**Subject: Automated cutting line for PVC window profiles**

Hello,

We equip mid-sized window factories. We want to offer an automated line that takes full PVC profile bars, mills and drills them, and saws them to length, with one person loading and collecting. We expect to sell 20 a year. The works cost should stay below €120,000.

Bars are up to 6,500 mm long and 20 kg, 30 to 130 mm wide and 35 to 160 mm high. Remnants from 500 mm should be usable too. At least five bars must wait ready, on a surface no higher than 1.2 m. Bars should travel at 80 m/min or faster. Finished pieces are 400 to 2,100 mm long, within ±0.5 mm, in halls at 18 to 28 °C.

Holes and slots from 6 mm up are needed from above, from below, from both sides and on the 45° slopes, without turning the bar. Saw cuts run from 30 to 150° on every profile. Most pieces come from profiles up to 110 mm high and have opposite 45° mitres. The two cuts between neighbouring pieces should take no more than 8 s.

The line gets a space 15.5 m long, 3 m wide and 2.7 m high; a control stand may be outside it. It must weigh less than 5 t, stand on an uneven shop floor without foundations, and arrive in sections no longer than 5 m. Halls offer 400 V three-phase with 15 kW, air at 6 bar and 450 l/min through G1/2, and a 100 mm extraction duct. Offcuts must leave without stopping the line.

European machinery rules apply. No hand may reach a moving tool, doors must stay locked while blades turn, and people need a stop button wherever they work.

Please send us your proposal.

Regards

# The design

## What a 6.5 m bar asks for

The bar is long and light: 20 kg. The tools are many and heavy. The bar therefore moves, and milling and sawing stay in one enclosed cabin.

| Choice | Taken | Alternative, and why it loses |
|---|---|---|
| What travels | bar | Travelling tools need an enclosure, cables and extraction over 6.5 m |
| Feed drive | rack and pinion | A 50 mm ball screw over 8 m whips at little more than 100 rpm; at 50 mm lead, 80 m/min needs 1,600. A belt's stretch changes with position |
| Milling | nine spindles at set angles | One spindle turning round the bar needs a large rotary axis and waits at every change of side |
| Mitres | two saws | One swivelling saw takes two strokes of 4.0 s and 0.9 s of turning, 8.9 s in all; turning while it rises still leaves nothing in hand |
| Structure | welded tube | Castings need patterns, which 20 lines a year and €120,000 do not justify |

The infeed length follows from the bar: 135 for the end panel, 395 to the carriage's middle, 1,397 on to the jaws' tip, 238 clearance, 6,500 of bar and 45 for the end stop make 8,710 mm. The cabin adds 1,790 and the outfeed 3,140.

## Pushing the bar at 100 m/min

A carriage runs on two size 25 rails along an extruded beam, whose middle lies 326 mm above the bar plane. An 850 W servo drives a 30-tooth, module 2 pinion through a 5:1 reducer. Thrust is 2.7 N m × 5 × 0.9 / 0.030 m = 405 N.

The end buffers take 120 J each. At 1.67 m/s that permits 120 / (½ × 1.67²) = 86 kg, or 66 kg of carriage besides the bar; the carriage's own mass must still be added up. Braking 86 kg at 3 m/s² takes 258 N.

The saw stands 1,325 mm inside the cabin, so a slender tube carries the jaws ahead of the carriage, whose hood stops 30 mm short of the wall. Two ball-screw axes, 120 mm sideways and 150 mm up, place the jaws on a suitable wall of each profile.

A 32 mm cylinder pulls 0.6 × π(32² − 12²)/4 = 415 N. The lever turns this into 415 × 50/63 = 329 N in the rod. The jaw's 20 mm arm leaves 127 N at the tip and 194 N at the back of the teeth. Braking a bar takes 20 × 3 = 60 N. The teeth are serrated because smooth faces would leave little in hand.

A second carriage behind the saw pulls pieces out. Its jaws reach a piece of 350 mm and draw one of 2,330 mm clear of the cabin.

## Holes from eight directions

Nine 0.55 kW spindles stand round a 400 mm window in a ring plate: one in each 45° direction, and a second from the operator's side. Each advances 80 mm by cylinder. Three ball-screw axes of 300 mm move the whole ring, so the spindles share their positioning.

Each axis gives 2π × 2.7 × 0.9 / 0.010 = 1,530 N. The vertical one lifts an estimated 80 kg, or 785 N, and has a brake.

The worst profile is the smallest, since it lies in the corner of fence and table. The cutters still enter it 25 mm from the operator's side and 15 mm from above.

A 32 mm clamp presses with 0.6 × π × 32²/4 = 483 N. At friction 0.2 on two faces it holds 193 N; a 6 mm cutter at 0.29 N m pushes with 97 N.

## Two saws that meet at the fence

The upper saw swivels ±60° about a vertical axis on the fence line. At 30° the largest bar is 130 / sin 30° = 260 mm long in the cut. A 550 mm blade, its centre 214 mm above the table when down, has a half-chord of √(275² − 214²) = 172.7 mm. With its arbor 90 mm off the axis it reaches 262.7 mm. The pulley rim then passes 2 mm above the bar.

The lower saw is fixed at 135°, with a 450 mm blade. It makes the opposite mitre while the upper saw stays at 45°. At full bar width it cuts profiles about 127 mm high; the upper saw takes taller ones.

At 150 mm/s, strokes of 300 and 220 mm, out and back, take 4.0 + 2.9 = 6.9 s.

## Loading and collecting

Eight arms with cleated belts hold six waiting bars, plus one at the fence. Two outer arms stand 280 mm apart so that a 500 mm remnant can lie on them. Pins push the bar against the fence rollers.

One gearmotor turns all eight belts. For a design load of 2,000 N at friction 0.3, the torque is 2,000 × 0.3 × 0.048 = 29 N m, against 80 available. If one arm took half that load at its end, 880 mm beyond its block, the stress would be 19 MPa. The outfeed uses four arms of the same section.

## Made twenty times a year

Nearly everything made is sawn, laser-cut, bent, welded, turned or milled. Motion parts are bought. Extrusion dies are the exception: the feed beams alone use 11.4 m × 20 = 228 m a year, and the section supplies the rail shoulder without milling.

| Pieces | Material | Process and what it asks |
|---|---|---|
| Beds, cabin frame, posts | S235 tube | sawn, welded, painted or powder-coated; 8 mm walls where tapped M8 |
| Feed beams, belt arms, bed rails, chain trays | 6063-T6 | extruded and sawn; constant sections |
| Skirts, hoods, walls, roof | DC01, 1.5 to 2 mm | laser, bent or rolled where shaped, powder-coated |
| Milling base, saddle, portal | S235, 20 mm | laser, powder-coated; portal welded |
| Ring plate; carriage plates | 6061-T6 | laser; milled; anodised |
| Tables, fences | S235 | laser, zinc-plated; bevelled lead-ins milled where needed |
| Gripper tubes | S355 | sawn, welded, zinc-plated |
| Jaws | 42CrMo4 | laser, hardened |
| Saw arbors | C45 | turned, bearing seats induction-hardened and ground |
| Swivel gears | C45 | hobbed |
| Fence rollers, clamp pads | acetal | turned |
| Bar ramps | 304 | laser, bent |

Bought parts include servos, reducers, guides, ball screws, racks, spindles, saw motors, blades, cylinders and controls.

## Cables, assembly and service

Energy chains serve both carriages. On the long one, a shelf carries the upper run over the far half of travel. The spindles branch from one box on the ring, so one cable feeds all nine across the milling axes. The upper saw's cable hangs in a loop that follows swivel and stroke.

The welded frames are joined first. Saws, waste conveyor and milling unit are built on the bench and slid in from the front; tables, cabinet and walls follow. The infeed is built from the cabin outward, then the outfeed.

Posts stand on shims for levelling the beam. Each steel rack gets one dowel at its middle, drilled and reamed through rack and beam after alignment. Two distant dowels would fight the aluminium's expansion.

Blades are changed through the front doors, standing on the bay floor. Guard floors unscrew to release chips.

## Check against the brief

The model that follows still lacks the changes asked for below; all of them hold up its release.

| Target | Verdict |
|---|---|
| €120,000 | Not costed. Welded tube, laser-cut plate and bought motion parts serve it; a priced parts list must show the total |
| Full-length bars, all sections | Met: 238 mm stays free behind a 6,500 mm bar; 130 × 160 mm passes the 236 × 288 mm openings and, by 2 mm, the saw's pulley |
| 500 mm remnants | To be tested. Supports are up to 800 mm apart, so a short remnant hangs from the jaws alone. The heaviest asks 15 N × 232 mm = 3.5 N m, all that 194 N over the 18 mm bite gives, so a stronger or longer grip is needed |
| Five waiting bars; 1.2 m | Met: six; guard tops at 1,084 mm |
| 80 m/min | Met: 100; 3,000 rpm / 5 × π × 0.060 m allows 113 |
| Pieces 400 to 2,100 mm | Handling met: 350 to 2,330. Sawing the shortest is to be tested: the top clamp's pad behind the saw lies 403 to 443 mm from the swivel axis, so the take-out jaws alone hold a 400 mm piece; if it shifts, that clamp must come closer |
| ±0.5 mm | To be tested. A 5 K change moves 2,100 mm of beam by 0.25 mm; pinion backlash adds 0.05. The PVC itself grows 2,100 × 0.00007 × 5 = 0.7 mm: a miss unless the control corrects for bar temperature, whose sensor isn't in the model yet |
| Milling from all sides | Reach met. To be tested: small profiles may bend between the tables, which leave about 750 mm free. At 97 N one of 30 × 35 mm with 2 mm walls gives about 2 mm even with rigidly held ends, so a support beside the cutters must be added |
| 30 to 150° | Missed at one corner of the largest bar: it is parted with 2.7 mm in hand at mid-kerf, but one kerf edge needs 260 + 2.1 / tan 30° = 263.6 mm against 262.7, which leaves a burr of about 1 mm. An arbor 96 mm off the axis still reaches 169.5 + 96 = 265.5 mm with a blade ground down to 546 mm; the room for its guard must then be checked |
| Two mitres in 8 s | To be tested: 6.9 s if the cut keeps full stroke speed |
| Space | To be checked: 13,640 × 2,653 × 2,440 mm as drawn, without the console, which leaves 1,860 mm of length and 347 mm of width for the tunnels, fence and light curtains asked for below |
| Below 5 t; uneven floor | Met: 4,100 kg on 24 levelling feet, adjustable by about 30 mm each way |
| Sections below 5 m | Met: 4,255 mm, a bed with its end panel; beams and rails that bridge the joints travel loose and are aligned on site |
| 15 kW | To be tested: rated outputs total 13.3 kW with three spindles running, and losses add to that; below 89 % efficiency the control must keep some drives waiting |
| 450 l/min | To be tested: saws and clamps use about 31 l a cycle |
| 100 mm duct | Connection met: a 100 mm spigot on the rear wall. The airflow that the chips need is to be worked out |
| Offcuts | Missed for the largest profiles: the rear opening leaves 98 mm above the belt, whose sides stand 230 mm apart, while the wedge between two 45° mitres is 2 × 130 = 260 mm long. Opening and belt must pass it however it lands, longer wedges from flatter cuts must be sawn in two, and the belt there needs a tunnel that keeps hands from the lower saw; all sizes have to be worked out |
| European rules | Open: risk assessment and the safety circuits' performance levels must come before CE marking |
| No reach to tools | Missed. The 236 × 288 mm bar openings need tunnels, and both runs must grow to make room for them, since bars now end 45 mm and the longest pieces 230 mm from the cabin's walls. The whole open front of both carriages' runs, between the arms and beyond them, needs light curtains that loading and collecting do not trip; their distance must be checked, as a person walks 1.6 × 0.56 = 0.9 m while a carriage brakes. Behind both runs and across their free ends a fence is needed, with the end panels' stop buttons left outside |
| Locked doors | Missed on mains failure: the holding magnets let go before the blades run down. Locks that a spring holds shut, and that current frees only once blades and cutters stand still, must replace them |
| Stop buttons | Missed at the collecting place: none of the five is within arm's reach; the console's lies 1.2 to 3.1 m from the outfeed's arms. One on an outfeed arm is needed, and one at the two outer loading arms, which lie over 2 m from any button |

Other points stay open:

- Rack joints can open by about 0.3 mm at 10 K above assembly temperature if the screws let the racks slide, so the racks are set at the hall's working temperature.
- Swivel-gear backlash of 0.2 mm at 150 mm radius is 0.08°, and the centre distance cannot be adjusted until the reducer's bore and holes in the gantry plate become slots.
- The jaw lever's end play is not closely controlled; shims must be added.
- The milling unit's steel rail seats are not machined, so their flatness must be measured, and the seats milled where the guides demand it.

design.py (build123d, millimetres) builds the pieces and their assembly, and ends with product, the parts list, where each made piece names the folder of its shop programs. Its other words: bodies: what moves as one, the first standing still; joins: how the copies of a body hold; joints: a tree, each at 0 in the pose drawn; stops: copies that meet at the end of a range; loops: pins that close a linkage; couples: gears, screws, belts and cables; cables: drawn only; order: each copy with the way it comes from, and how far; show: about six seconds of the product at work; slings: cloth or cord fast to two bodies; carries: the load of its use; yearly: how many are made in a year; spec: the ratings, loads, sizes and flows of such a product; drives: what moves each axis; tools: tool points with their payload; tolerances: datums, sizes and fits that matter, by piece. Part 1 of 7:

FILE: design.py
"""Cutting and machining line for PVC window profiles.

y runs along the bar from the end panel, x points to the operator, z is up.
First come the sizes, then the pieces, then the layout, which puts the pieces together in the order of assembly.
A screw is placed once, in the layout; the pieces that it passes and enters take their holes from there.
Screws, nuts and rod ends are set with medium thread locker."""

from collections import defaultdict, namedtuple
from contextlib import contextmanager
from functools import cache, wraps
from math import acos, asin, atan2, copysign, cos, degrees, hypot, pi, radians, sin, tan

from build123d import *


# ---------------------------------------------------------------- materials and standards
STEEL, STRONG_STEEL, SHEET, SHAFT = "mild steel S235", "structural steel S355", "steel DC01", "steel C45"
ALU, PROFILE, ACETAL = "aluminium 6061-T6", "aluminium 6063-T6", "acetal (POM)"
BLACK, GREY, BLUE, NAVY, PALE = "#1b1d22 paint", "#bdbdb8 paint", "#1668b4 paint", "#1b2f66 paint", "#c9d1d0 paint"
ANODISED, ZINC, BRIGHT, BLACKENED, DARK_PLASTIC = "aluminium", "zinc steel", "steel", "blackened steel", "black plastic"
CAP, BUTTON, SUNK, HEX, GRUB = "ISO4762", "ISO7380", "ISO10642", "ISO4017", "ISO4026"
FLANGED, DOWEL, WIDE_HOLES = "ISO 7380-2", "ISO2338", {6: 9, 8: 11}  # a flanged screw stands in a wide hole: its piece is aligned, then clamped
COARSE_HOLES, COARSE_PIECES = {4: 4.8, 5: 5.8, 6: 7, 8: 10}, ("Rack", "Rail 25", "Bed rail", "Cable entry")  # ISO 273 coarse, where a piece's screws lie far apart
FLANGED_BORE = 18  # lets a flanged M6 screw through the near wall of a cable duct
CLINCH, CLINCH_HOLE = "CLINCH", 6.4  # of the M5 self-clinching nuts behind covers
SCREW_NAMES = {CAP: "Cap screw", BUTTON: "Button screw", SUNK: "Sunk screw", HEX: "Bolt", GRUB: "Set screw"}
Metric = namedtuple("Metric", "pitch core clear head key bore flats")  # tap drill, clearance hole, cap head, hex key, counterbore, hexagon
METRIC = {3: Metric(0.5, 2.5, 3.4, 5.5, 2.5, 6.5, 5.5), 4: Metric(0.7, 3.3, 4.5, 7, 3, 8, 7), 5: Metric(0.8, 4.2, 5.5, 8.5, 4, 10, 8),
          6: Metric(1, 5, 6.6, 10, 5, 11, 10), 8: Metric(1.25, 6.8, 9, 13, 6, 15, 13), 10: Metric(1.5, 8.5, 11, 16, 8, 18, 16),
          12: Metric(1.75, 10.2, 13.5, 18, 10, 20, 18), 16: Metric(2, 14, 17.5, 24, 14, 26, 24)}
SCREW_LENGTHS = {BUTTON: {4: (10, 25), 5: (8, 16, 20), 6: (12, 16, 20), 8: (25,)}, SUNK: {4: (12,), 5: (16, 25), 6: (16, 25, 30, 50), 8: (25, 30, 55)},  # the lengths kept in store
                 CAP: {3: (16,), 4: (16, 20, 30), 5: (25, 45), 6: (20, 25, 60, 80), 8: (20, 25, 30, 35, 55), 10: (20,)},
                 HEX: {10: (30,), 12: (25,)}, FLANGED: {6: (12, 40), 8: (35,)}, GRUB: {6: (10,)}}
NUT_HEIGHTS, GROMMET, EARTH_LUG = {4: 3.2, 5: 4.7, 6: 5.2, 8: 6.8}, 24, (22, 0, 5)  # the last: where an earth stud's wire enters
DRILL_POINT, BEND_RADIUS, PLAY, PRESS = 118, 4, 0.05, 0.02
XP, XN, YP, YN, UP, DOWN = (1, 0, 0), (-1, 0, 0), (0, 1, 0), (0, -1, 0), (0, 0, 1), (0, 0, -1)
SIDES = (-1, 1)
CUT = Mode.SUBTRACT
Tube = namedtuple("Tube", "w h wall radius", defaults=[10])

# ---------------------------------------------------------------- the line
LINE_START = -135  # face of the end panel
INFEED, CABIN_LENGTH, OUTFEED = 8710, 1790, 3140
CABIN_Y = LINE_START + INFEED
LINE_END = CABIN_Y + CABIN_LENGTH + OUTFEED
LINE_HEIGHT = 2440
FENCE_X, BAR_Z = -145, 1067  # the two faces that a bar lies against
BAR_WIDTH, BAR_HEIGHT = 130, 160  # largest profile

# ---------------------------------------------------------------- bought motion parts, to catalogue sizes
Guide = namedtuple("Guide", "rail_w rail_h screw seat height block_w block_l holes riser_w grams_mm block_grams")
GUIDES = {25: Guide(23, 22, 6, 13, 40, 48, 84, 35, 40, 3.2, 510), 15: Guide(15, 15, 4, 10, 28, 34, 61, 26, 15, 1.45, 180)}
RAIL_PITCH = 60  # the large rails have screws in their end holes and in every second one between
Servo = namedtuple("Servo", "flange pilot circle screw shaft shaft_l length newton_metres grams")
SERVOS = {"400 W": Servo(60, 50, 70, 5, 14, 30, 120, 1.27, 1400), "400 W brake": Servo(60, 50, 70, 5, 14, 30, 160, 1.27, 1900),
          "850 W": Servo(80, 70, 90, 6, 19, 35, 168, 2.7, 3600), "850 W brake": Servo(80, 70, 90, 6, 19, 35, 205, 2.7, 4400),
          "450 W": Servo(80, 70, 90, 6, 19, 35, 130, 1.43, 2500)}
SERVO_FLANGE_T, SERVO_RPM, SERVO_PEAK, EFFICIENCY = 8, 3000, 3, 0.9
REDUCER_L, REDUCER_PILOT, REDUCER_CIRCLE, REDUCER_SHAFT, REDUCER_SHAFT_L = 95, 50, 66, 20, 50
KEY_W, KEY_TOP, KEYWAY_W, KEYWAY_TOP = 6, 12.5, 6.03, 12.8  # DIN 6885 on a shaft of 20, from its axis
BallScrew = namedtuple("BallScrew", "lead journal centre gap riser nut_l nut_w nut_holes screw fixed_l free_l foot_w foot_t buffer grams_mm")
BALL_SCREWS = {25: BallScrew(10, 20, 45, 90, 50, 80, 64, (40, 48), 8, 110, 25, 116, 20, 10, 3.6), 16: BallScrew(5, 12, 22, 43, 15, 42, 52, (24, 40), 5, 25, 20, 60, 40, 0, 1.45)}
OVERRUN = 0.5  # from the end of an axis's range to its stop
FOLD_SPAN, FOLD_PULLEY, FOLD_BELT_W, FOLD_PLATE_T, FOLD_BELT_AT = 100, 31, 9, 6, 20  # HTD 5M, 20 teeth each
FOLD_SLOT = (-4, 1)  # the motor slides in to take the belt, and out to tighten it
Air = namedtuple("Air", "outside rod nose nose_l thread thread_l dead")
CYLINDERS = {16: Air(20, 6, 16, 16, 6, 12, 56), 20: Air(26, 8, 22, 20, 8, 14, 68), 32: Air(38, 12, 30, 26, 10, 20, 92)}  # ISO 6432 and its larger kin
NOSE_PITCH, PISTON, AIR_BAR, ROD_THREAD_L = 1.5, 10, 6, CYLINDERS[20].thread_l
CYLINDER_AXIS, BRACKET_W, BRACKET_T, BRACKET_FOOT, BRACKET_HOLES = 36, 36, 20, 12, (14, 36)  # of the bracket for a 20 mm cylinder

# ---------------------------------------------------------------- beds of infeed and outfeed
BED_HALF_WIDTH, BED_TOP, BED_LENGTH = 375, 865, 4120  # the infeed is two such beds, end to end
TOP_TUBE, LOW_TUBE, LOW_CROSS_TUBE, FOOT_TUBE = Tube(80, 100, 8), Tube(80, 80, 5), Tube(80, 80, 8), Tube(90, 90, 5)  # walls of 8 are tapped M8
TUBE_X = BED_HALF_WIDTH - TOP_TUBE.w / 2
BED_INSIDE = 2 * (BED_HALF_WIDTH - TOP_TUBE.w)
FOOT_TUBE_Z, CROSS_FOOT, FOOT_MITRE, FOOT_IN = 155, 920, 40, 43
BED_BOTTOM = FOOT_TUBE_Z + FOOT_TUBE.h
LOW_TUBE_Z, LOW_TUBE_TOP = BED_BOTTOM + LOW_TUBE.h / 2, BED_BOTTOM + LOW_TUBE.h
UPRIGHT = BED_TOP - TOP_TUBE.h - LOW_TUBE_TOP
FOOT_PLATE, FOOT_PLATE_T, TUBE_CAP_T = 60, 15, 6
PAD_D, PAD_H, STUD, STUD_TOP = 115, 30, 16, 200
SKIRT_SEAMS, CROSS_FEET_Y = (0, 1365, 2655, BED_LENGTH), (45, 2080, 3700)  # of the first bed; the second is its mirror image
OUT_BED_LENGTH = 2930  # outfeed
OUT_BED_Y = LINE_END + LINE_START - OUT_BED_LENGTH
OUT_SEAMS, OUT_CROSS_FEET_Y = (0, OUT_BED_LENGTH / 2, OUT_BED_LENGTH), (145, OUT_BED_LENGTH / 2, OUT_BED_LENGTH - 45)
SKIRT_T, SKIRT_BULGE, SKIRT_GAP = 1.5, -LINE_START, 4
SKIRT_SECTION = [(SKIRT_T, BED_TOP - 3), (SKIRT_T, 812), (SKIRT_BULGE, 572), (SKIRT_BULGE, 357), (SKIRT_T, 308), (SKIRT_T, 252)]  # out from the frame, height
SKIRT_SCREW_Z, SKIRT_SCREW_IN = (840, LOW_TUBE_Z), 25
BED_RAIL = (90, 45)
BED_RAIL_X, BED_RAIL_SCREWS = (-200, BED_HALF_WIDTH - BED_RAIL[0] / 2), 20
BED_RAIL_TOP = BED_TOP + BED_RAIL[1]
RAIL_PLATE, RAIL_PLATE_Z, RAIL_PLATE_SCREWS = (90, 15, 5), BED_TOP + 9, 30  # on the outer rail's side, at the skirts' seams
BED_RAIL_SECTION = ([(33, 6, 1), (37, 10, 1), (41, 10), (41, 5), (45, 5), (45, 22.5, 2), (27.5, 22.5), (27.5, 18.5), (32.5, 18.5), (32.5, 14.5, 1), (28.5, 10.5, 1),
                     (16.5, 10.5, 1), (12.5, 14.5, 1), (12.5, 18.5), (17.5, 18.5), (17.5, 22.5)],
                    [(-8, 8, -13.5, 13.5, 3), (-28, -13, -5.5, 5.5, 3), (13, 28, -5.5, 5.5, 3)])  # 45 x 90, slots of 10
TIE_W, TIE_T, TIE_HOLES = 60, 8, 18  # plates that join the modules
DUCT, DUCT_OUTLETS = Tube(40, 45, 2, 4), ((200, 260), (770, 870, 1070, 1800), ())  # outlets of each bed's duct
STOP_BOX, STOP_X, STOP_DOWN = (68, 52), 250, 65  # stop button: across the end panel, down its slope
POST_X, POST_PAD = -330, (90, 170, 50)

# ---------------------------------------------------------------- posts, beam and feed carriage
POSTS_Y, OUT_POSTS_Y = (90, 1580, 3095, 3980, 4210, 5090, 6090, 6600, 7960), (10790, 12000, 13250)
POST_TUBE, POST_FOOT_T, POST_CAP_T, POST_TOP, POST_BOLTS = Tube(90, 90, 8), 12, 10, 1425, (28, 66)
POST_SHIM_T = 2  # each post's shim is chosen when the beam is levelled
POST_Z = BED_TOP + POST_PAD[2] + POST_SHIM_T + POST_FOOT_T
BEAM_W, BEAM_H, BEAM_Z, BEAM_SCREW_Y, BEAM_SCREW_Z = 40, 170, 1393, 22, (-28, 12)
BEAM_X = POST_X + POST_TUBE.w / 2 + BEAM_W  # the face that carries the rails
FEED_RAIL, FEED_RAIL_Z, FEED_BLOCK_Y = 2850, 66, 110
BEAM_BACK, BEAM_SHOULDER = [(20, 7), (18.5, 7), (18.5, 9), (20, 9), (20, 47), (18.5, 47), (18.5, 50), (20, 50), (20, 85, 1)], FEED_RAIL_Z - GUIDES[25].rail_w / 2
BEAM_FRONT = [*BEAM_BACK[:-2], (22.5, 50, 0.5), (22.5, BEAM_SHOULDER, 0.5), (20, BEAM_SHOULDER), BEAM_BACK[-1]]  # each rail is pressed against a shoulder
BEAM_SECTION = (BEAM_BACK, [(-11, 11, -38, 38, 4), (-8, 8, 54, 73, 3), (-8, 8, -73, -54, 3)], BEAM_FRONT)
BEAM_WALL, BEAM_END_Z, BEAM_DOWEL = BEAM_W / 2 - BEAM_SECTION[1][0][1], 46, (8, 32)
OUT_BEAM_Y, LEDGE = 10580, (150, 20)
BEAM_ENDS, OUT_BEAM_ENDS = (0, POSTS_Y[1], POSTS_Y[4], POSTS_Y[7], 3 * FEED_RAIL), (OUT_BEAM_Y, OUT_BEAM_Y + FEED_RAIL)  # the lengths meet on posts; rails and racks bridge the joints
REST, REST_TOP, REST_POSTS = (30, 225), BAR_Z - 5, (*POSTS_Y[2:8], OUT_POSTS_Y[1])  # square rods that carry short bars from arm to arm
REST_UPRIGHT, REST_UPRIGHT_X = (28, 146), -242  # on the first rest, behind the fence
RAMP_X, RAMP_T, RAMP_LAP, RAMP_OUT, RAMP_DROP, RAMP_SCREWS = (-143, -63), 4, 12.5, (10, 38), 14, (25, 6.5)  # lifts a drooping bar onto each arm and rest
RACK_MODULE, RACK_TEETH, RACK_SIZE, RACK_BACK, PINION_TEETH, FEED_RATIO = 2, 453, 24, 4, 30, 5
RACK_LENGTH, RACK_BACKLASH = RACK_TEETH * RACK_MODULE * pi, 0.05  # the backlash is set by shifting the carriage's top
RACK_HOLES_X, RACK_SCREWS, RACK_SCREW_IN, RACK_DOWEL = -9, 12, 60, (6, 24)  # the dowel's hole is drilled and reamed through rack and beam once the rack is aligned
CARRIAGE_Y, FEED_RANGE = 395, (-20, 7955)  # from buffer to buffer; at its end the gripped end of the bar lies 175 before the saw, and the take-out gripper pulls it on
TAKE_OUT_Y, TAKE_OUT_RANGE = 10970, (-180, 2285)  # it waits clear of the cabin; the jaws reach a piece of 350, and draw one of 2,330 clear of the cabin
HOOD_T, HOOD_HALF, HOOD_RIDGE_HALF, HOOD_BACK, HOOD_BOTTOM = 1.5, 195, 105, 30, -86  # from the beam's face and middle
HOOD_RIDGE, HOOD_SIDE, HOOD_NOTCH = ((165, 275), (500, 75)), ((157, 204), 440), (118, -31, 114)
CARRIAGE_HALF, CARRIAGE_T, CARRIAGE_Z, TOP_PLATE_T = HOOD_HALF - HOOD_T, 20, (-94, 117), 20
CARRIAGE_X = GUIDES[25].height
CARRIAGE_FACE = CARRIAGE_X + CARRIAGE_T
PINION_AT = (-RACK_BACK - RACK_SIZE + RACK_MODULE - RACK_MODULE * PINION_TEETH / 2, 55)
STOP_BLOCK, BUFFER_H = (35, 40, 76), HOOD_BACK - 2  # of the dog and of the buffers' blocks, which pass behind the hood
BUFFER_L, BUFFER_PLATE_T = 40, 12  # a buffer takes the carriage and a bar at full speed in half its length
LIMIT_SWITCH_Y, LIMIT_LEAD, FLAG_T, FLAG_Z = -160, 5, 12, (-115, -98)  # the switch hangs under the carriage, and meets a flag that much before each end of its travel
CHAIN_W, CHAIN_H, CHAIN_R, CHAIN_PITCH = 100, 45, 125, 66
CHAINS = {"feed": (-370, 4300), "take-out": (-370, 1350)}  # from the carriage's middle to the loop's; length of the lower run
CHAIN_X, CHAIN_END, CHAIN_POST_T, TRAY_T, TRAY_SCREWS = POST_X - 20, -145, 6, 3, (22, 20)
TRAY_ENDS, OUT_TRAY_ENDS = (0, POSTS_Y[2], POSTS_Y[6], 8340), (10480, 13290)  # the trays meet on posts too
TRAY_SECTION = [(-53, 0), (53, 0), (53, TRAY_T), (-50.5, TRAY_T, 0.4), (-50.5, 25), (-53, 25)]
CHAIN_BAR_X, CHAIN_BAR_Y, CHAIN_BAR_TOP, CHAIN_BAR_POSTS = (-455, -345), (4200, 6700), 1580, (5090, 6600)  # a shelf for the upper run, which spans 2,300 at most before it lies on it
CHAIN_BAR_T, CHAIN_BAR_LIP, CHAIN_BAR_NOSE, CHAIN_STAY_T = 3, 22, (90, 32), 12
OILER_AT, JUNCTION_AT, PUSHER_VALVES_Z = (-305, -55, 1250), (BEAM_X - BEAM_W, 7100, 1315), 1180
# ---------------------------------------------------------------- V and W axes, from the beam's face and middle; under the hood
V_RANGE, W_RANGE, SHORT_RAIL, LONG_RAIL = (-120, 0), (0, 150), 212, 280  # a long rail carries two blocks
V_ARM_T, V_ARM_END, V_ARM_Z, V_MIDDLE, V_RAILS, V_NUT_X, V_BLOCK_PITCH = 20, 312, (-14, 106), 46, 47, 265, 78
V_RAILS_START = V_NUT_X + (V_RANGE[0] - SHORT_RAIL) / 2
V_PLATE_Y, V_PLATE_T, V_PLATE_X = -CARRIAGE_HALF + V_ARM_T + BALL_SCREWS[16].gap, 15, (230, 364)
W_BASE_X, W_BASE_T, W_BASE_Z, W_MIDDLE, W_RAILS, W_NUT_Z, W_BLOCKS_Z = 302, 12, (-100, 180), 10, 65, -11.5, (-68, -2)
W_PLATE_T, W_PLATE_TOP, W_PLATE_SCREW_X, W_NOTCH = 20, 25, 247, (36, -58)  # the motor's plate and belt pass through the base's notch
CORNER_AT, CORNER = (W_BASE_X + W_BASE_T, V_PLATE_Y + V_PLATE_T, 22), (40, 60, 84)  # the block that carries a lift
CORNER_BOLTS, CORNER_SCREWS = ((10, 28), (12, 72)), ((13, 37), (30, 54))  # x and z of those into the slide or arm, y and z of those through the base
TAKE_OUT_LIFT_AT = (-92, -BALL_SCREWS[16].gap - V_PLATE_T, 0)  # the take-out has no V axis: its jaws run 16 from the fence, or 34 in the arm's outer holes, and lift clear of long pieces
# ---------------------------------------------------------------- gripper, from the tube's axis at the rear of its box
GRIPPER_AT, TAKE_OUT_GRIPPER_AT, TAKE_OUT_SHORTER = (235, -95, -296), (208, 150, -296), 830  # the take-out's tube is that much shorter
BOX_X, BOX_LENGTH, BOX_Z, BAR_T, COVER_T, WALLS_Y = (-48, 22), 260, (14, 165), 20, 3, (20, 240)
HOSE_HOLE, BAR_SENSOR_AT, BAR_SENSOR_TILT, BAR_SENSOR_SCREWS = (16, 2, 62), (-22, 17), 1, (56, 70)  # the beam starts 47 above the rollers and passes the jaws at 26
GRIP_TUBE, GRIP_TUBE_Y, PLUG_T, PULL_ROD = (28, 4), (-15, 1386), 5, 8
LEVER_AT, LEVER_ARMS, LEVER_T, JAW_BORE, JAW_STROKE = (-70, 63), (50, 63), 8, 32, 10
JAW_SPARE, JAW_RANGE = 2.5, (-0.65, 7.5)  # drawn on a wall of 2, with that much stroke in hand: the teeth meet after 0.65 of it, and the pins' play takes 0.5
ROD_SWING = JAW_STROKE / 2 * LEVER_ARMS[1] / LEVER_ARMS[0]
CLEVIS_PIN, CLEVIS_REACH, CLEVIS_SIZE = PULL_ROD, 4 * PULL_ROD, 2 * PULL_ROD  # DIN 71752
RAM_CLEVIS = CYLINDERS[JAW_BORE].thread
JAW_AT, JAW_TIP, JAW_BITE, JAW_GAP, JAW_PIN, CHEEK_T, NOSE_W = (1440, 20), 1492, 18, 2, 6, 3, 18  # only the fixed jaw, 8 wide and 9 high, enters the profile
JAW_STEP, ANVIL_SHANK, NOSE_BOTTOM = JAW_TIP - JAW_BITE, 19, -15
ANVIL_SCREWS = [(JAW_STEP - y, -8.5) for y in (14, 5)]

# ---------------------------------------------------------------- belt arms of magazine and outfeed; x as in the line, z from the arm's middle
ARMS_Y, OUT_ARMS_Y = (2290, 2570, 3630, 4630, 5500, 6430, 7430, 8050), (10650, 10930, 11500, 12500)  # two arms lie close, for the shortest bars and pieces
ARM_W, ARM_H, ARM_X, ARM_GROOVE = 45, 92, (-275, 1250), 33
BELT_GROOVE = (17.5, 2)  # the belt's teeth, 2.5 high, run in a groove, 0.3 above its floor
ARM_SECTION = ([(22.5, 31.5), (21, 31.5), (21, 34.5), (22.5, 34.5), (22.5, ARM_H / 2, 2), (BELT_GROOVE[0] / 2, ARM_H / 2, 0.5), (BELT_GROOVE[0] / 2, ARM_H / 2 - BELT_GROOVE[1], 0.5)],
               [(-17, 17, -23, 23, 3), (-6, 6, 29, 40, 2), (-6, 6, -40, -29, 2)])
ARM_BLOCK, ARM_NOTCH = (80, 90, 60), (20, 42)
ARM_Z = BED_RAIL_TOP + ARM_BLOCK[2] + ARM_H / 2
SHAFT_X, IDLER_X, MAGAZINE_SHAFT, SHAFT_OVER = -445, 1400, 25, 72
SHAFT_LENGTH, SHAFT_GAP, SHAFT_CHAMFER, COUPLING = 1960, 1, 1, (45, 75)  # the magazine has three lengths
DRIVE_PLATE_T, BEARING_BOLTS, BEARING_FLANGE_T = 10, 99, 13  # UCFL 205
T10_D, T10_W, T10_T, T10_PULLEY_W, T10_ROUND = 93.6, 16, 2, 22, 300  # T10, 30 teeth
BELT_LENGTH, BELT_SLOT = 2 * (IDLER_X - SHAFT_X) + T10_ROUND, (-4, 8)  # the forks' slots tighten and slacken it
PUSHER_X, PUSHER_STROKE, PUSHER_BRACKET_X, PIN_STROKE = 22, 150, 119, 50
CLEAT, CLEAT_PITCH, SENSOR_ARMS = (16, 12), 190, ("magazine 7", "outfeed 1")
FIRST_CLEAT = (PUSHER_X - SHAFT_X) % CLEAT_PITCH  # a belt stops with one cleat beside the pushers' pins and the next behind the fence, 159 clear for the bar; all are drawn at that stop
CLEAT_SENSOR_X = IDLER_X - (FIRST_CLEAT + 15 * CLEAT_PITCH - BELT_LENGTH // 2)  # it sees a cleat on the lower run
FORK_T, GUARD_T, GUARD_X, GUARD_SCREW_X = 6, 1.5, 1210, 1197
GUARD_FLOOR_X, GUARD_LIP, GUARD_FLOOR_SCREWS = (GUARD_X + 12, IDLER_X - 8), 14, (1232, 1382)  # the floor comes off to let chips out
GUARDS = {"magazine": ("Guard", 68), "outfeed": ("Outfeed guard", 88)}  # name and radius; the outfeed's cleats run into theirs, with 25 of room for a finger
RUN_OFF_X, RUN_OFF_Z, RUN_OFF_T, FULL_SENSOR_X = (880, 1000, 1162, 1180), (22, 46, 64, 100), 6, 1040  # lifts a piece off the outfeed's cleats and stops it
ARM_STOP_ARM, ARM_STOP_X, ARM_STOP_PLATE = "magazine 5", 1045, (116, 88, 4)  # the stop button at the loading place
ROLLER_D, ROLLER_X, ROLLER_OUT, ROLLER_BRACKET_T = 40, (-150, 40), 52, 3
FENCE_ROLLER, FENCE_BLOCK, FENCE_BLOCK_SCREWS = (24, 40), ((-50, 10), 30, 20), (-39, -16)  # from the roller's axis
SLIDER, PIN_OUT, PIN, PIN_REACH = (60, (-55, 40), 35), 49.5, (12, 105), 39
GEARBOX_POST, OUT_GEARBOX_POST, GEARBOX_PLATE_T, GEARBOX_W = POSTS_Y[6], OUT_POSTS_Y[1], 10, 80
POST_KINDS = {**dict.fromkeys(REST_POSTS, "rest"), GEARBOX_POST: "gearbox", OUT_GEARBOX_POST: "gearbox", **dict.fromkeys(CHAIN_BAR_POSTS, "chain bar")}
PUSHER_ARMS, BELT_MOTOR = (1, 2, 4, 6, 8), ("0.37 kW", 80)  # the gear motor, and its N m

# ---------------------------------------------------------------- cabin
CABIN_X, CABIN_END, CABIN_TOP, WALL_T, WALL_BOTTOM = (-990, 570), CABIN_Y + CABIN_LENGTH, 2115, 2, 340
CABIN_TUBE, MILL_BEARER, SAW_BEARER, SILL_START = Tube(80, 80, 8), Tube(90, 90, 8), Tube(80, 60, 8), 8375
FRAME_X, FRAME_Y = (CABIN_X[0] + WALL_T, CABIN_X[1] - WALL_T), (CABIN_Y + WALL_T, CABIN_END - WALL_T)  # outer faces
COLUMNS_X = (FRAME_X[0] + CABIN_TUBE.w / 2, FRAME_X[1] - CABIN_TUBE.w / 2)
COLUMNS_Y = (FRAME_Y[0] + CABIN_TUBE.w / 2, 9495, FRAME_Y[1] - CABIN_TUBE.w / 2)
FRAME_MIDDLE, FRAME_WIDTH, CEILING = sum(FRAME_X) / 2, FRAME_X[1] - FRAME_X[0], CABIN_TOP - CABIN_TUBE.h
CABIN_FOOT, CABIN_FOOT_X, CABIN_FEET_Y, MILL_BEARERS_Y, SAW_BEARERS_Y = 1948, -198, (8420, 9700, 10318), (8710, 9220), (9930, 10170)
SAW_Y, GANTRY_HALF, TABLE_T = 9900, 190, 15
APRON = [(375, 245), (700, 245), (440, 520), (375, 520)]
BAR_OPENING, HATCH, HATCH_LAP, WASTE_OPENING = (-200, 36, BAR_Z - TABLE_T, 1340), (90, 390, 1280, 2050), 30, (9630, 9900, WALL_BOTTOM, 520)
WALL_SCREW_Z, SPIGOT_AT, SPIGOT_D = (380, 900, 1500, 2075), (9900, 1500), 100
END_STOP_X, END_STOP_Z = (45, 530), 1112
ROOF_Z, ROOF_CHAMFER, GABLE_T, GABLE_BOTTOM = 2200, 100, 4, 2055
PILLAR, DOOR_LEAN, PILLAR_FACET, BAY_T = ((535, -WALL_T), (600, -WALL_T), (668, 85)), 18, 56, 4  # y from the cabin's end
PROW = (CABIN_LENGTH / 2 - PILLAR[2][1]) / cos(radians(DOOR_LEAN))  # from the pillar's corner to the middle of the bay
BAY_BRACKET, BAY_BRACKETS_Y = 190, (9020, 9470, 9920)
DOOR_GAP, DOOR_TUBE, DOOR_OPEN = 3, Tube(25, 25, 2, 4), 100
DOOR_Y, DOOR_Z = (PILLAR_FACET + DOOR_GAP, round(PROW) - DOOR_GAP), (WALL_BOTTOM + DOOR_GAP, ROOF_Z - BAY_T - DOOR_GAP)
STILES_Y, DOOR_RAILS_Z = (DOOR_Y[0] + 18, DOOR_Y[1] - 28), (DOOR_Z[0] + 16, 1085, 1765, DOOR_Z[1] - 16)
PANE_Z, PANE_T, HINGE_Z, HINGE_OUT, HINGE_L, DOOR_EARTH_DOWN = (1105, 1745), 5, (600, 1940), 8.2, 60, 500
CAMERA_AT, OUT_STOP_AT, MAINS_AT, AIR_UNIT_AT = (560, 1965), (300, 1400), (8750, 500), (9100, 1340)
FEED_CABLES_AT, OUT_CABLES_AT, ROOF_GLAND_AT = (-340, 1450), (-470, 1450), (-405, 135)  # the last: a spare entry above the cabinet, y from the cabin's end
BUSH_D, GLAND_D, ISOLATOR_AT = 60, 32, (8780, 1100)  # where cables pass the end walls, and mains and air the rear wall
CABINET_X, CABINET_Z, CABINET_DEPTH, CABINET_T = (-900, 0), (1635, CEILING), 250, 4
CABINET_DOOR, CABINET_DOOR_DEPTH, CABINET_HINGE_Z, LOCK_AT = (-940, 26, 1620, 2105), 18, (1720, 2010), (-883, 1857)
TONGUE, KEEPER = (10, 35, 3), (12, 16, 56)  # the lock's tongue, and the tab of the wall that it turns behind, from the lock's axis
VENT, VENT_CUT, VENTS_AT = 155, 125, ((-452, 1823), (-96, 1981))

# ---------------------------------------------------------------- milling unit, x and z from the middle of the largest bar
MILL_X, MILL_Z, MILL_RANGE, MILL_T = FENCE_X + BAR_WIDTH / 2, BAR_Z + BAR_HEIGHT / 2, (-150, 150), 20
MILL_Y, MILL_BASE_Y, MILL_GAP = 8972, (8660, 9310), BALL_SCREWS[25].gap  # the saddle's middle; the base; from plate to plate
X_RAILS, Y_RAILS, Y_BLOCKS, Z_RAILS, Z_BLOCKS, Z_SCREW = 300, 115, 170, 310, 170, -410
SADDLE_Z = BED_BOTTOM + MILL_T + MILL_GAP
COLUMN_Z, PORTAL_Y, PORTAL_TOP, PORTAL_WINDOW, RIB_T = SADDLE_Z + 2 * MILL_T + MILL_GAP, 80, 375, 250, 15
RING_HALF, RING_CORNER, RING_WINDOW = 480, 200, 200
SPINDLES = ((0, -55, 0), (0, 55, 0), (45, 0, 50), (90, 0, 0), (135, 0, 50), (180, 0, 0), (225, 0, 50), (270, 0, 0), (315, 0, 50))  # angle, offset sideways and outward
SPINDLE_STROKE, SPINDLE_RAIL, SPINDLE_BLOCK_R, SPINDLE_SLIDE, SPINDLE_SLIDE_T, SPINDLE_CYLINDER_R = 80, 48, 345, (290, 380), 15, 415
SPINDLE_W, SPINDLE_R, CUTTER_R, CUTTER_D = 60, (235, 375), 170, 6
# ---------------------------------------------------------------- saws: x in the blade's plane, y along the arbor, z from the arbor toward the cylinder
SWIVEL_RANGE, SWIVEL_MODULE, SWIVEL_TEETH, SWIVEL_FACE, SWIVEL_BACKLASH, SWIVEL_RATIO = (-60, 60), 3, (100, 20), 25, 0.1, 10
SWIVEL_CENTRES = SWIVEL_MODULE * sum(SWIVEL_TEETH) / 2
SWIVEL_STOP, SWIVEL_STOP_R = (12, 40), 133  # a dowel in the gear runs between two in the gantry plate
SWIVEL_STOP_ANGLE = radians(SWIVEL_RANGE[1]) + (SWIVEL_STOP[0] + OVERRUN) / SWIVEL_STOP_R
SWIVEL_STOPS = [(SWIVEL_STOP_R * cos(SWIVEL_STOP_ANGLE), s * SWIVEL_STOP_R * sin(SWIVEL_STOP_ANGLE)) for s in SIDES]
GANTRY_T, SLEW, SLEW_CIRCLES = 15, (115, 178, 240, 28), (139, 217)  # crossed-roller ring: bore, race, outside, height
SAW_OUT, SAW_ROOT, SAW_PLATE_T, SAW_HALF, SAW_RAILS, SAW_BLOCKS = 90, 366, 20, 160, 130, (170, 295)
SAW_SLIDE_Y, SAW_SLIDE_Z, SAW_MOTOR_Z, SAW_LUG_Z = 60, (-50, 345), 230, (300, 340)
HANGER_Y, HANGER_BOTTOM, HANGER_SLOT, GUSSET = SAW_SLIDE_Y + SAW_PLATE_T + GUIDES[25].height, -180, 98, (110, 400, 12)
Saw = namedtuple("Saw", "blade body kerf stroke")
SAWS = {"upper": Saw(550, 3.4, 4.2, 300), "lower": Saw(450, 3.2, 4, 220)}
LOWER_SAW_ANGLE, BLADE_BORE, BLADE_TEETH, BLADE_SEAT, FLANGE_D, FLANGE_T = 45, 30, 120, 1.7, 100, 12
COLLAR_Y, SAW_BELT_Y, SAW_PULLEYS, SAW_BELT_W = (BLADE_SEAT + FLANGE_T, 24), 39, (100, 85), 19
ARBOR_D, ARBOR_BEARING, HOUSING_Y, HOUSING_D, HOUSING_FLANGE = 25, (52, 15), (62, 170), 70, (104, 12, 88)  # 6205; flange: diameter, thickness, bolt circle
DRIVE_PIN, DRIVE_PIN_R = 4, 11  # keys the outer flange to the arbor, so that a slipping blade cannot undo its bolt
SAW_SLIDE_BORES = (HOUSING_D, 110.1)  # the second takes the spigot of a B14 flange
SAW_GUARD_T, SAW_GUARD_Y, SAW_GUARD_ROOM, SAW_GUARD_LOW, STAY_AT, STAY_D = 2, (-30, 20), 15, -40, (80, 90), 25
RAM_BORE, RAM_SQUARE, RAM_HOLES, RAM_DEAD, RAM_ROD, RAM_THREAD = 63, 75, 56.5, 121, 20, (16, 24)  # ISO 15552
# ---------------------------------------------------------------- tables, clamps and waste conveyor
TABLE_X, TABLE_HALF, TABLE_NOSE = (-175, 80), 40, [(-175, 64), (FENCE_X, 12), (15, 289), (80, 330)]  # y from the swivel's axis; the blades pass between the noses
LEAD_IN_X, LEAD_IN_L, LEAD_IN_DROP, LEAD_IN_ANGLE = (FENCE_X, -5), 30, 10, 20  # a bevelled tongue leads the bar onto the first two tables
FENCE_T, FENCE_H, FENCE_END, HOLDER_T, HOLDER_W, HOLDER_Z = 25, 60, 70, 25, 60, BAR_Z + 205
FENCE_LEAD_IN = 6  # depth of the bevel that leads a bowed bar onto each fence
CLAMP_STROKE, CLAMP_PADS, PAD_L, TOP_CLAMP_X, SIDE_CLAMP_Z, CLAMP_REACH = 150, {"top": 40, "side": 24}, 30, -110, 22.5, 50  # the pads pass each other on the smallest bar
WASTE_X, WASTE_Y, WASTE_Z, WASTE_W, WASTE_D, WASTE_SIDE_T, WASTE_FOOT_T = (-1110, 430), 9762, 380, 230, 80, 6, 6
WASTE_SIDE_TOP, WASTE_SLOT, CHUTE, CHUTE_SLOPE = 75, 15, [(-110, -15, 5), (220, -15, 5), (220, 350, 10), (150, 350, 10)], 45

# ---------------------------------------------------------------- console; y from its front, which faces the magazine
CONSOLE_AT, CONSOLE_TURN, CONSOLE_W, CONSOLE_BAND, CONSOLE_T, CONSOLE_SIDE_T, CONSOLE_R = (1380, 9576), -40, 620, 55, 2, 4, 30
CASTOR_H, CONSOLE_BASE_T, CONSOLE_DEPTH, CONSOLE_TOP, CASTORS_Y = 80, 6, 590, 1530, (40, 550)
CONSOLE_FLOOR, CONSOLE_HALF = CASTOR_H + CONSOLE_BASE_T, CONSOLE_W / 2 - CONSOLE_SIDE_T
CONSOLE_FRONT = [(0, CONSOLE_FLOOR), (0, 720), (320, CONSOLE_TOP), (430, CONSOLE_TOP)]
CONSOLE_BACK = [(429, CONSOLE_TOP - 3), (240, 800), (235, 240), (CONSOLE_DEPTH, 155), (CONSOLE_DEPTH, CONSOLE_FLOOR)]
SCREEN, SCREEN_UP, SHELF_Z, SHELF = (496, 400, 30), 520, 900, (480, 170, 3)  # SCREEN_UP: along the slope
GLASS, GLASS_ROOM, GLASS_BED = (476, 268, 2), 1.5, 1  # 21.5 inch
TOWER_AT, SHELF_CABLE_Z = (-210, 385), 850
SERVICE_COVER, SERVICE_LAP = (440, 460), 26  # in the back
# ---------------------------------------------------------------- valve boards
BOARD, BOARD_HOLES, BOARD_SPACER, BOARDS = (100, 80, 1.6), (92, 72), 8, 3

# ---------------------------------------------------------------- cable ways
MAINS_CABLE, MOTOR_CABLE, SIGNAL_CABLE, AIR_HOSE = (18, "black rubber"), (10, "black rubber"), (6, "dark grey plastic"), (8, "#2b6fd1 plastic")
SMALL_HOSE, SUPPLY_HOSE, OIL_LINE, EARTH_WIRE = (6, "#2b6fd1 plastic"), (10, "#2b6fd1 plastic"), (4, "#d8d2b8 plastic"), (5, "#8fb31e plastic")
TRUNK_WIRE, PANEL_WIRE, CONTROL_WIRE = (11, "black plastic"), (8, "black plastic"), (6, "dark grey plastic")  # inside the cabinet: four cores of 4 and of 1.5 mm2 for 400 V; two cores or more for 24 V
DROP_Y, CABLE_SLOT, BACK_LANE = 8682, (-880, -50, 8662, 8700), -890  # cables leave the cabinet through a slot in its floor, and run along the rear wall
SAW_LOOP_Y, SAW_LOOP_Z, SAW_LOOP_R, STRAP_SAG = 10210, 1460, 120, 80  # the upper saw's cable hangs in a loop behind its motor, and each door's earth strap below its studs
CHAIN_LANE_R, RING_LANE, RING_BOX_AT = CHAIN_R - 22, (490, 85), (247.5, 430)  # on the ring: radius and height of the cables; angle and radius of their box
HOSE_LANE, RING_VALVES_AT = (436, 118), (292.5, 430, 15)  # the same for the hoses and their valves
DUCT_X, DUCT_LANES = -BED_HALF_WIDTH - DUCT.w / 2, (SKIRT_SCREW_Z[0] - 11, SKIRT_SCREW_Z[0] + 11)
CHAIN_LANES, CHAIN_LANE_Z = (*(CHAIN_X + x for x in range(-30, 31, 15)), CHAIN_X - 38, CHAIN_X + 38), POST_TOP + TRAY_T + CHAIN_R - CHAIN_LANE_R


# ================================================================ features
def slab(x0, x1, y0, y1, z0, z1, mode=Mode.ADD):
    """A block between its faces."""
    with Locations(((x0 + x1) / 2, (y0 + y1) / 2, (z0 + z1) / 2)):
        Box(abs(x1 - x0), abs(y1 - y0), abs(z1 - z0), mode=mode)


def drum(d, start, end, at=(0, 0, 0), way=UP, mode=Mode.ADD):
    """A round boss or bore on the line through at, from start to end along way."""
    with Locations(Plane(Vector(at) + Vector(way) * ((start + end) / 2), z_dir=way)):
        Cylinder(d / 2, abs(end - start), mode=mode)


def outline(corners, plane=Plane.XY):
    """A face through corners (x, y) or (x, y, radius)."""
    points, turns = [plane.from_local_coords((*c[:2], 0)) for c in corners], []
    for k, (p, c) in enumerate(zip(points, corners)):
        if len(c) > 2 and c[2]:
            u, v = (points[k - 1] - p).normalized(), (points[(k + 1) % len(points)] - p).normalized()
            half = acos(u.dot(v)) / 2
            turns.append((p + u * (c[2] / tan(half)), p + (u + v).normalized() * (c[2] / sin(half) - c[2]), p + v * (c[2] / tan(half))))
        else:
            turns.append((p,))
    edges = []
    for here, there in zip(turns, turns[1:] + turns[:1]):
        edges += [Edge.make_three_point_arc(*here)] if len(here) > 1 else []
        edges += [Edge.make_line(here[-1], there[0])] if (there[0] - here[-1]).length > 1e-6 else []
    return Face(Wire(edges))


def rectangle(x0, x1, y0, y1, r=0):
    return [(x0, y0, r), (x1, y0, r), (x1, y1, r), (x0, y1, r)]


def prism(corners, way, start, end, mode=Mode.ADD):
    """Corners given in (y, z), (x, z) or (x, y), extruded along XP, YP or UP from start to end."""
    plane = {XP: Plane.YZ.offset(start), YP: Plane.XZ.offset(-start), UP: Plane.XY.offset(start)}[way]
    extrude(outline(corners, plane), end - start, dir=way, mode=mode)


def spun(profile, mode=Mode.ADD):
    """(radius, z) corners revolved about z."""
    revolve(outline(profile, Plane.XZ), Axis.Z, mode=mode)


def plate(corners, way, start, t, bores=()):
    """A plate with bores (diameter, then the place in its own two coordinates)."""
    prism(corners, way, start, start + t)
    for d, *at in bores:
        drum(d, 0, t, flat([at], way, start)[0], way, CUT)


def belt_outline(r1, r2, span):
    """The line round two wheels, the first at the origin and the second span along x."""
    lean = asin((r1 - r2) / span)
    a, b = (r1 * sin(lean), r1 * cos(lean)), (span + r2 * sin(lean), r2 * cos(lean))
    with BuildSketch() as s:
        with BuildLine():
            Line(a, b)
            ThreePointArc(b, (span + r2, 0), (b[0], -b[1]))
            Line((b[0], -b[1]), (a[0], -a[1]))
            ThreePointArc((a[0], -a[1]), (-r1, 0), a)
        make_face()
    return s.sketch


def belt(d1, d2, span, width, t):
    """An endless belt on two wheels whose axes run along z; its teeth or ribs are left out."""
    extrude(belt_outline(d1 / 2 + t, d2 / 2 + t, span), width / 2, both=True)
    extrude(belt_outline(d1 / 2, d2 / 2, span), width / 2, both=True, mode=CUT)


def gear_outline(module, teeth, backlash, points=4):
    """Involute teeth of 20 degrees, the first on the x axis."""
    pitch_r, pressure = module * teeth / 2, radians(20)
    base, root, tip = pitch_r * cos(pressure), pitch_r - 1.25 * module, pitch_r + module
    involute = lambda r: tan(a := acos(min(base / r, 1))) - a
    half = lambda r: (pi * module / 2 - backlash) / (2 * pitch_r) + involute(pitch_r) - involute(r)
    radii = [root] * (root < base) + spread(max(root, base), tip, points)
    tooth = [(r, -half(r)) for r in radii] + [(r, half(r)) for r in reversed(radii)]
    return [(r * cos(a + 2 * pi * k / teeth), r * sin(a + 2 * pi * k / teeth)) for k in range(teeth) for r, a in tooth]


def hexagon(flats):
    return [(flats / 2 / cos(pi / 6) * cos(k * pi / 3), flats / 2 / cos(pi / 6) * sin(k * pi / 3)) for k in range(6)]


def box_tube(tube, length):
    """Rectangular steel tube along z, about its middle."""
    prism(rectangle(*pair(tube.w / 2), *pair(tube.h / 2), tube.radius), UP, -length / 2, length / 2)
    prism(tube_inside(tube), UP, -length / 2, length / 2, CUT)


def tube_inside(tube):
    return rectangle(*pair(tube.w / 2 - tube.wall), *pair(tube.h / 2 - tube.wall), tube.radius - tube.wall)


def extrusion(section, length):
    """An aluminium section (a quarter of its outline, its voids, and the quarter toward -x if that differs) along z, about its middle."""
    prism(quartered(section[0], *section[2:]), UP, -length / 2, length / 2)
    for void in section[1]:
        prism(rectangle(*void), UP, -length / 2, length / 2, CUT)


def quartered(corners, second=None):
    """A whole outline from its first quadrant, listed from the x axis to the y axis."""
    half = corners + [(-c[0], *c[1:]) for c in reversed(second or corners)]
    return half + [(c[0], -c[1], *c[2:]) for c in reversed(half)]


def grid(xs, ys):
    return [(x, y) for x in xs for y in ys]


def pair(half, middle=0):
    return (middle - half, middle + half)


def mirrored(ys):
    """Places on the first bed, as they lie on the second."""
    return tuple(BED_LENGTH - y for y in reversed(ys))


def spread(first, last, count):
    return [first + (last - first) * k / (count - 1) for k in range(count)]


def ring(d, count, turn=0):
    return [(d / 2 * cos(radians(turn + 360 * k / count)), d / 2 * sin(radians(turn + 360 * k / count))) for k in range(count)]

def fold(faces, t, inward, own=None, radius=BEND_RADIUS):
    """Bent sheet. faces: flat polygons in space, on one surface of the sheet; the metal lies toward inward from the first.
    Each face is bent from the first earlier one that it meets; other meeting edges are seams. own: the faces of this piece, if the shell has several."""
    faces = [[Vector(p) for p in f] for f in faces]
    own = list(own or range(len(faces)))
    sides = lambda f: list(zip(f, f[1:] + f[:1]))
    normal = lambda f: sum((a.cross(b) for a, b in sides(f)), Vector()).normalized()

    def meeting(f, g):
        for i, (a, b) in enumerate(sides(f)):
            u = (b - a).normalized()
            for j, (c, d) in enumerate(sides(g)):
                run = sorted(((c - a).dot(u), (d - a).dot(u)))
                if max((c - a).cross(u).length, (d - a).cross(u).length) < 0.01 and min(run[1], (b - a).length) - max(run[0], 0) > 1:
                    return i, j, (d - c).dot(u) > 0

    if normal(faces[0]).dot(Vector(inward)) > 0:
        faces[0].reverse()
    reached = [0]
    for j in reached:
        for k, g in enumerate(faces):
            if k not in reached and (m := meeting(faces[j], g)):
                reached.append(k)
                faces[k] = g[::-1] if m[2] else g
    parent = {k: next(p for p in own[:n] if meeting(faces[p], faces[k])) for n, k in enumerate(own) if n}
    flats = {}
    for k in own:
        n, back = normal(faces[k]), [0.0] * len(faces[k])
        ins = [n.cross(b - a).normalized() for a, b in sides(faces[k])]
        for other, g in enumerate(faces):
            if other != k and (m := meeting(faces[k], g)):
                half, convex = tan(acos(n.dot(normal(g))) / 2), normal(g).dot(ins[m[0]]) < 0
                bent = parent.get(k) == other or parent.get(other) == k
                back[m[0]] = max(back[m[0]], (radius + t * convex) * half if bent else t * half * convex + (0.2 if other in own else 0.02))
        flats[k] = []
        for i, p in enumerate(faces[k]):
            c = ins[i - 1].dot(ins[i])
            flats[k].append(p + ins[i - 1] * ((back[i - 1] - c * back[i]) / (1 - c * c)) + ins[i] * ((back[i] - c * back[i - 1]) / (1 - c * c)))
    solids = [Solid.extrude(Face(Wire.make_polygon(flats[k])), normal(faces[k]) * -t) for k in own]
    for k, p in parent.items():
        i, j, _ = meeting(faces[p], faces[k])
        (a, b), (c, d), n, m = sides(flats[p])[i], sides(flats[k])[j], normal(faces[p]), normal(faces[k])
        u = (b - a).normalized()
        start, end = max(0, (d - a).dot(u)), min((b - a).length, (c - a).dot(u))
        r = radius + t if m.dot(n.cross(u)) < 0 else -radius
        centre, ways = a + u * start - n * r, (n, (n + m).normalized(), m)
        outer, inner = ([centre + w * reach for w in ways] for reach in (r, r - t))
        bend = Wire([Edge.make_three_point_arc(*outer), Edge.make_line(outer[2], inner[2]), Edge.make_three_point_arc(*inner[::-1]), Edge.make_line(inner[0], outer[0])])
        solids.append(Solid.extrude(Face(bend), u * (end - start)))
    add(solids[0].fuse(*solids[1:], tol=1e-5).clean() if solids[1:] else solids[0])


def strips(section, way, start, end):
    """The faces of a sheet whose bends all run along way, from its section."""
    lift = {XP: lambda p, s: (s, *p), YP: lambda p, s: (p[0], s, p[1]), UP: lambda p, s: (*p, s)}[way]
    return [[lift(a, start), lift(b, start), lift(b, end), lift(a, end)] for a, b in zip(section, section[1:])]


def tray(x0, x1, y0, y1, depth):
    """The faces of a panel on z = 0 with four edges turned to z = depth."""
    rim = [(x0, y0), (x1, y0), (x1, y1), (x0, y1)]
    return [[(*p, 0) for p in rim]] + strips(rim + rim[:1], UP, 0, depth)


# ================================================================ the list of pieces, and their screw holes
PIECES, MAKERS, PLACES, HOLES = {}, {}, {}, defaultdict(dict)
ScrewHole = namedtuple("ScrewHole", "at way kind d tapped grip length sink coarse")  # at: under the head; way: toward the head


def clearance(hole):
    return WIDE_HOLES[hole.d] if hole.kind == FLANGED else CLINCH_HOLE if hole.kind == CLINCH else COARSE_HOLES[hole.d] if hole.coarse else METRIC[hole.d].clear


def counterbore(hole):
    return FLANGED_BORE if hole.kind == FLANGED and hole.sink else METRIC[hole.d].bore


def hole_shape(hole):
    """The room for one screw, under a head that bears on z = 0, or for a dowel that enters there."""
    size, r = METRIC[hole.d]._replace(clear=clearance(hole), bore=counterbore(hole)), hole.d / 2
    if hole.kind == DOWEL:
        steps = [(r, 0.5), (r, -hole.length), (0, -hole.length - r / tan(radians(DRILL_POINT / 2)))]
    elif hole.tapped:
        thread, drilled = hole.length + 2 * size.pitch, hole.length + 4 * size.pitch
        steps = [(r, 8 if hole.kind == GRUB else 1 - hole.grip), (r, -thread), (size.core / 2, -thread), (size.core / 2, -drilled), (0, -drilled - size.core / 2 / tan(radians(DRILL_POINT / 2)))]
    else:
        mouth = [(size.bore / 2, hole.sink), (size.bore / 2, 0), (size.clear / 2, 0)] if hole.sink else [(size.clear / 2, 0.5)]
        steps = [*([(1.12 * hole.d, 0), (size.clear / 2, size.clear / 2 - 1.12 * hole.d)] if hole.kind == SUNK else mouth), (size.clear / 2, -hole.length - 1), (0, -hole.length - 1)]
    return Solid.revolve(Face(Wire.make_polygon([(0, 0, steps[0][1])] + [(x, 0, z) for x, z in steps])), 360, Axis.Z)


def tapped(d, depth, at, way, pitch=None):
    """A blind tapped hole that opens at at, toward way."""
    pitch = pitch or METRIC[d].pitch
    core, drilled, mouth = round(d - pitch + 0.001, 1) / 2, depth + 2 * pitch, Plane(at, z_dir=way)
    revolve(outline([(0, 0), (d / 2, 0), (d / 2, -depth), (core, -depth), (core, -drilled), (0, -drilled - core / tan(radians(DRILL_POINT / 2)))],
                    Plane(at, mouth.x_dir, -mouth.y_dir)), Axis(at, way), mode=CUT)


def piece(name, entry):
    """Lists a piece and gives it its screw holes. A name with {} stands for a family: sized() lists each size of it."""
    def listed(build):
        @cache
        @wraps(build)
        def make(*sizes):
            blank, holes = build(*sizes), HOLES[name.format(*sizes)].values()
            with BuildPart() as p:
                add(blank)
                if holes:
                    add([hole_shape(h).moved(Location(Plane(h.at, z_dir=h.way))) for h in holes], mode=CUT)
            return p.part

        def sized(*sizes):
            full = name.format(*sizes)
            PIECES.setdefault(full, entry(full, *sizes))
            MAKERS[full] = (make, sizes)
            return full

        make.sized = sized
        if "{" not in name:
            sized()
        return make
    return listed


def made(name, material, finish, **more):
    return piece(name, lambda full, *sizes: {"folder": full.lower().replace(" ", "_").replace("-", "_"), "material": material, "finish": finish, **more})


def bought(name, article, finish, grams=None, **more):
    """grams: the catalogue mass, or a function of the sizes."""
    mass = lambda sizes: {"grams": round(grams(*sizes) if callable(grams) else grams)} if grams else {}
    return piece(name, lambda full, *sizes: {"bought": article.format(*sizes), "finish": finish, **mass(sizes), **more})


def thread(d, start, end, male=False, pitch=None):
    return {"male": male, "d": d, "pitch": pitch or METRIC[d].pitch, "from": list(start), "to": list(end)}


# ================================================================ the layout's words
BODIES, BODY_OF, JOINS, JOINTS, DRIVES, COUPLES, STOPS, CABLES, TOOLS = {"frame": []}, {}, [], [], [], [], [], [], []
LOOPS, SLINGS, BONDS, ORDER, NAMED = [], [], [], [], {}
OPEN_STEPS = [ORDER]


def digits(vector):
    return [round(v, 5) + 0.0 for v in vector]


def frame(origin=(0, 0, 0), z=UP, x=None):
    """The place with that origin and those axes."""
    return Location(Plane(origin, x_dir=x or (YP if abs(Vector(z).X) > 0.99 else XP), z_dir=z))


def place_of(copy):
    name, _, number = copy.rpartition("-")
    return PLACES[name][int(number) - 1]


def carried(place, point):
    return (place * Location(Vector(point))).position


def list_hole(copy, place, *sizes):
    """Gives a copy's piece a hole whose mouth lies at place."""
    local = place_of(copy).inverse() * place
    at, toward = digits(local.position), digits(carried(local, UP) - local.position)
    HOLES[copy.rpartition("-")[0]][tuple(round(v, 2) + 0.0 for v in at + toward)] = ScrewHole(at, toward, *sizes, copy.startswith(COARSE_PIECES))


class Unit:
    """A sub-assembly: its own coordinates, and the body that its pieces move with."""

    def __init__(self, place=Location(), body="frame"):
        self.place, self.body = place, body

    def at(self, place):
        return Unit(self.place * (place if isinstance(place, Location) else Pos(*place)), self.body)

    def on(self, body):
        return Unit(self.place, body)

    def point(self, p):
        return digits(carried(self.place, p))

    def way(self, v):
        return digits(carried(self.place, v) - self.place.position)

    def copy(self, name, place=(0, 0, 0)):
        """A copy of the piece, not yet in the order of assembly."""
        PLACES.setdefault(name, []).append(self.at(place).place)
        copy = f"{name}-{len(PLACES[name])}"
        BODIES.setdefault(self.body, []).append(copy)
        BODY_OF[copy] = self.body
        return copy

    def step(self, copies, way=UP, travel=150, path=None, **more):
        """Puts copies in, coming from way, or along a path of moves from their place outward."""
        move = {"path": [self.way(p) for p in path]} if path else {} if "in_place" in more else {"from": self.way(way), "travel": travel}
        OPEN_STEPS[-1].append({"put": list(copies), **move, **more})

    def put(self, name, place=(0, 0, 0), way=UP, travel=150, weld=(), **more):
        copy = self.copy(name, place)
        self.step([copy], way, travel, **more)
        join("weld", copy, *weld)
        return copy

    @contextmanager
    def bench(self, name, way=UP, travel=300, path=None):
        """What is put inside is built aside, and comes in as one."""
        OPEN_STEPS.append([])
        yield
        name = f"{name} {sum(s.get('group', '').rpartition(' ')[0] == name for s in ORDER) + 1}"
        ORDER.append({"group": name, "steps": OPEN_STEPS.pop()})
        self.step(["@" + name], way, travel, path)

    def screw(self, d, points, way, grip, through, into=None, kind=CAP, sink=0, length=None, path=None):
        """Screws that enter the copy into at points, with their heads grip away toward way, in counterbores sink deep."""
        length = next(n for n in SCREW_LENGTHS[kind][d] if n >= (length or grip + 1.25 * d))
        name = make_flanged_screw.sized(d, length) if kind == FLANGED else make_screw.sized(SCREW_NAMES[kind], kind, d, length)
        copies, unit = [], self.on(BODY_OF[into or through[0]])
        for p in points:
            copies.append(unit.copy(name, frame(Vector(p) + Vector(way) * grip, way)))
            for other in filter(None, (*through, into)):
                list_hole(other, place_of(copies[-1]), kind, d, other == into, grip, length, sink)
        self.step(copies, way, length + sink + 2, path)
        return copies

    def ream(self, d, points, way, depth, copy):
        """Holes for dowels, which open at points toward way."""
        for p in points:
            list_hole(copy, self.place * frame(p, way), DOWEL, d, False, 0, depth, 0)

    def dowel(self, d, length, points, way, depth, into):
        """Dowels that are pressed depth deep into a copy at points, and stand out toward way."""
        self.ream(d, points, way, depth + 1.5, into)
        copies = [self.on(BODY_OF[into]).copy(make_dowel.sized(d, length), frame(Vector(p) - Vector(way) * depth, way)) for p in points]
        self.step(copies, way, length + 2)
        JOINS.extend([copy, into, "press"] for copy in copies)

    def bolt(self, d, points, way, grip, copies, sheet, t, kind=BUTTON, captive=False, sink=0):
        """As screw, for a sheet too thin to tap: nuts lie behind it. captive: they are pressed in beforehand."""
        behind, unit = [Vector(p) - Vector(way) * t for p in points], self.on(BODY_OF[sheet])
        self.screw(d, behind, way, grip + t, [*copies, sheet], None, kind, sink)
        nuts = [unit.copy((make_clinch_nut if captive else make_nut).sized(d), frame(p, -Vector(way))) for p in behind]
        self.step(nuts, -Vector(way), 2.5 * d)
        if captive:
            for p in behind:
                list_hole(sheet, self.place * frame(Vector(p) + Vector(way) * (grip + t), way), CLINCH, d, False, grip + t, grip + t, 0)
            group, pressing = sheet + " with nuts", OPEN_STEPS[-1].pop()
            if not any(s.get("group") == group for s in ORDER):
                steps = [*OPEN_STEPS[-1], *(step for s in ORDER for step in s.get("steps", ()))]
                next(step for step in steps if step.get("put") == [sheet])["put"] = ["@" + group]
                ORDER.insert(0, {"group": group, "steps": [{"put": [sheet]}]})
            next(s for s in ORDER if s.get("group") == group)["steps"].append(pressing)
            JOINS.extend([nut, sheet, "press"] for nut in nuts)

    def grommet(self, sheet):
        """Lines a cable's hole in the face z = 0 of sheet."""
        join("press", self.put("Grommet", travel=15), sheet)

    def earth_stud(self, base):
        """On the face z = 0 of base; its lug points along x."""
        return self.on(BODY_OF[base]).put("Earth stud", travel=15, weld=[base])

    def put_unit(self, parts, place=(0, 0, 0), way=UP, travel=150, **more):
        """Puts in a bought unit: parts lists (piece, body) or (piece, body, its place in the unit)."""
        copies = [self.at(place).on(body).copy(name, *own) for name, body, *own in parts]
        self.step(copies, way, travel, **more)
        return copies

    def joint(self, name, kind, at, axis, span=None, **more):
        """A hinge or slide on this unit; gives the unit that it moves."""
        JOINTS.append({"name": name, "type": kind, "on": self.body, "moves": name, "at": self.point(at), "axis": self.way(axis), **({"range": list(span)} if span else {}), **more})
        return self.on(name)


def flat(points, axis, level):
    """Points of a face, given in its two other coordinates, as points in space."""
    k = {XP: 0, YP: 1, UP: 2}[axis]
    return [(*p[:k], level, *p[k:]) for p in points]


def drive(joint, fixed, moving, rated, peak, speed, **more):
    DRIVES.append({"joint": joint, "by": [fixed, moving], "rated": rated, "peak": peak, "speed": speed, **more})


def couple(follower, driver, between, **how):
    COUPLES.append({"follows": follower, "drive": driver, "between": list(between), **how})


def join(kind, copy, *others):
    JOINS.extend([copy, other, kind] for other in others)


LINE = Unit()
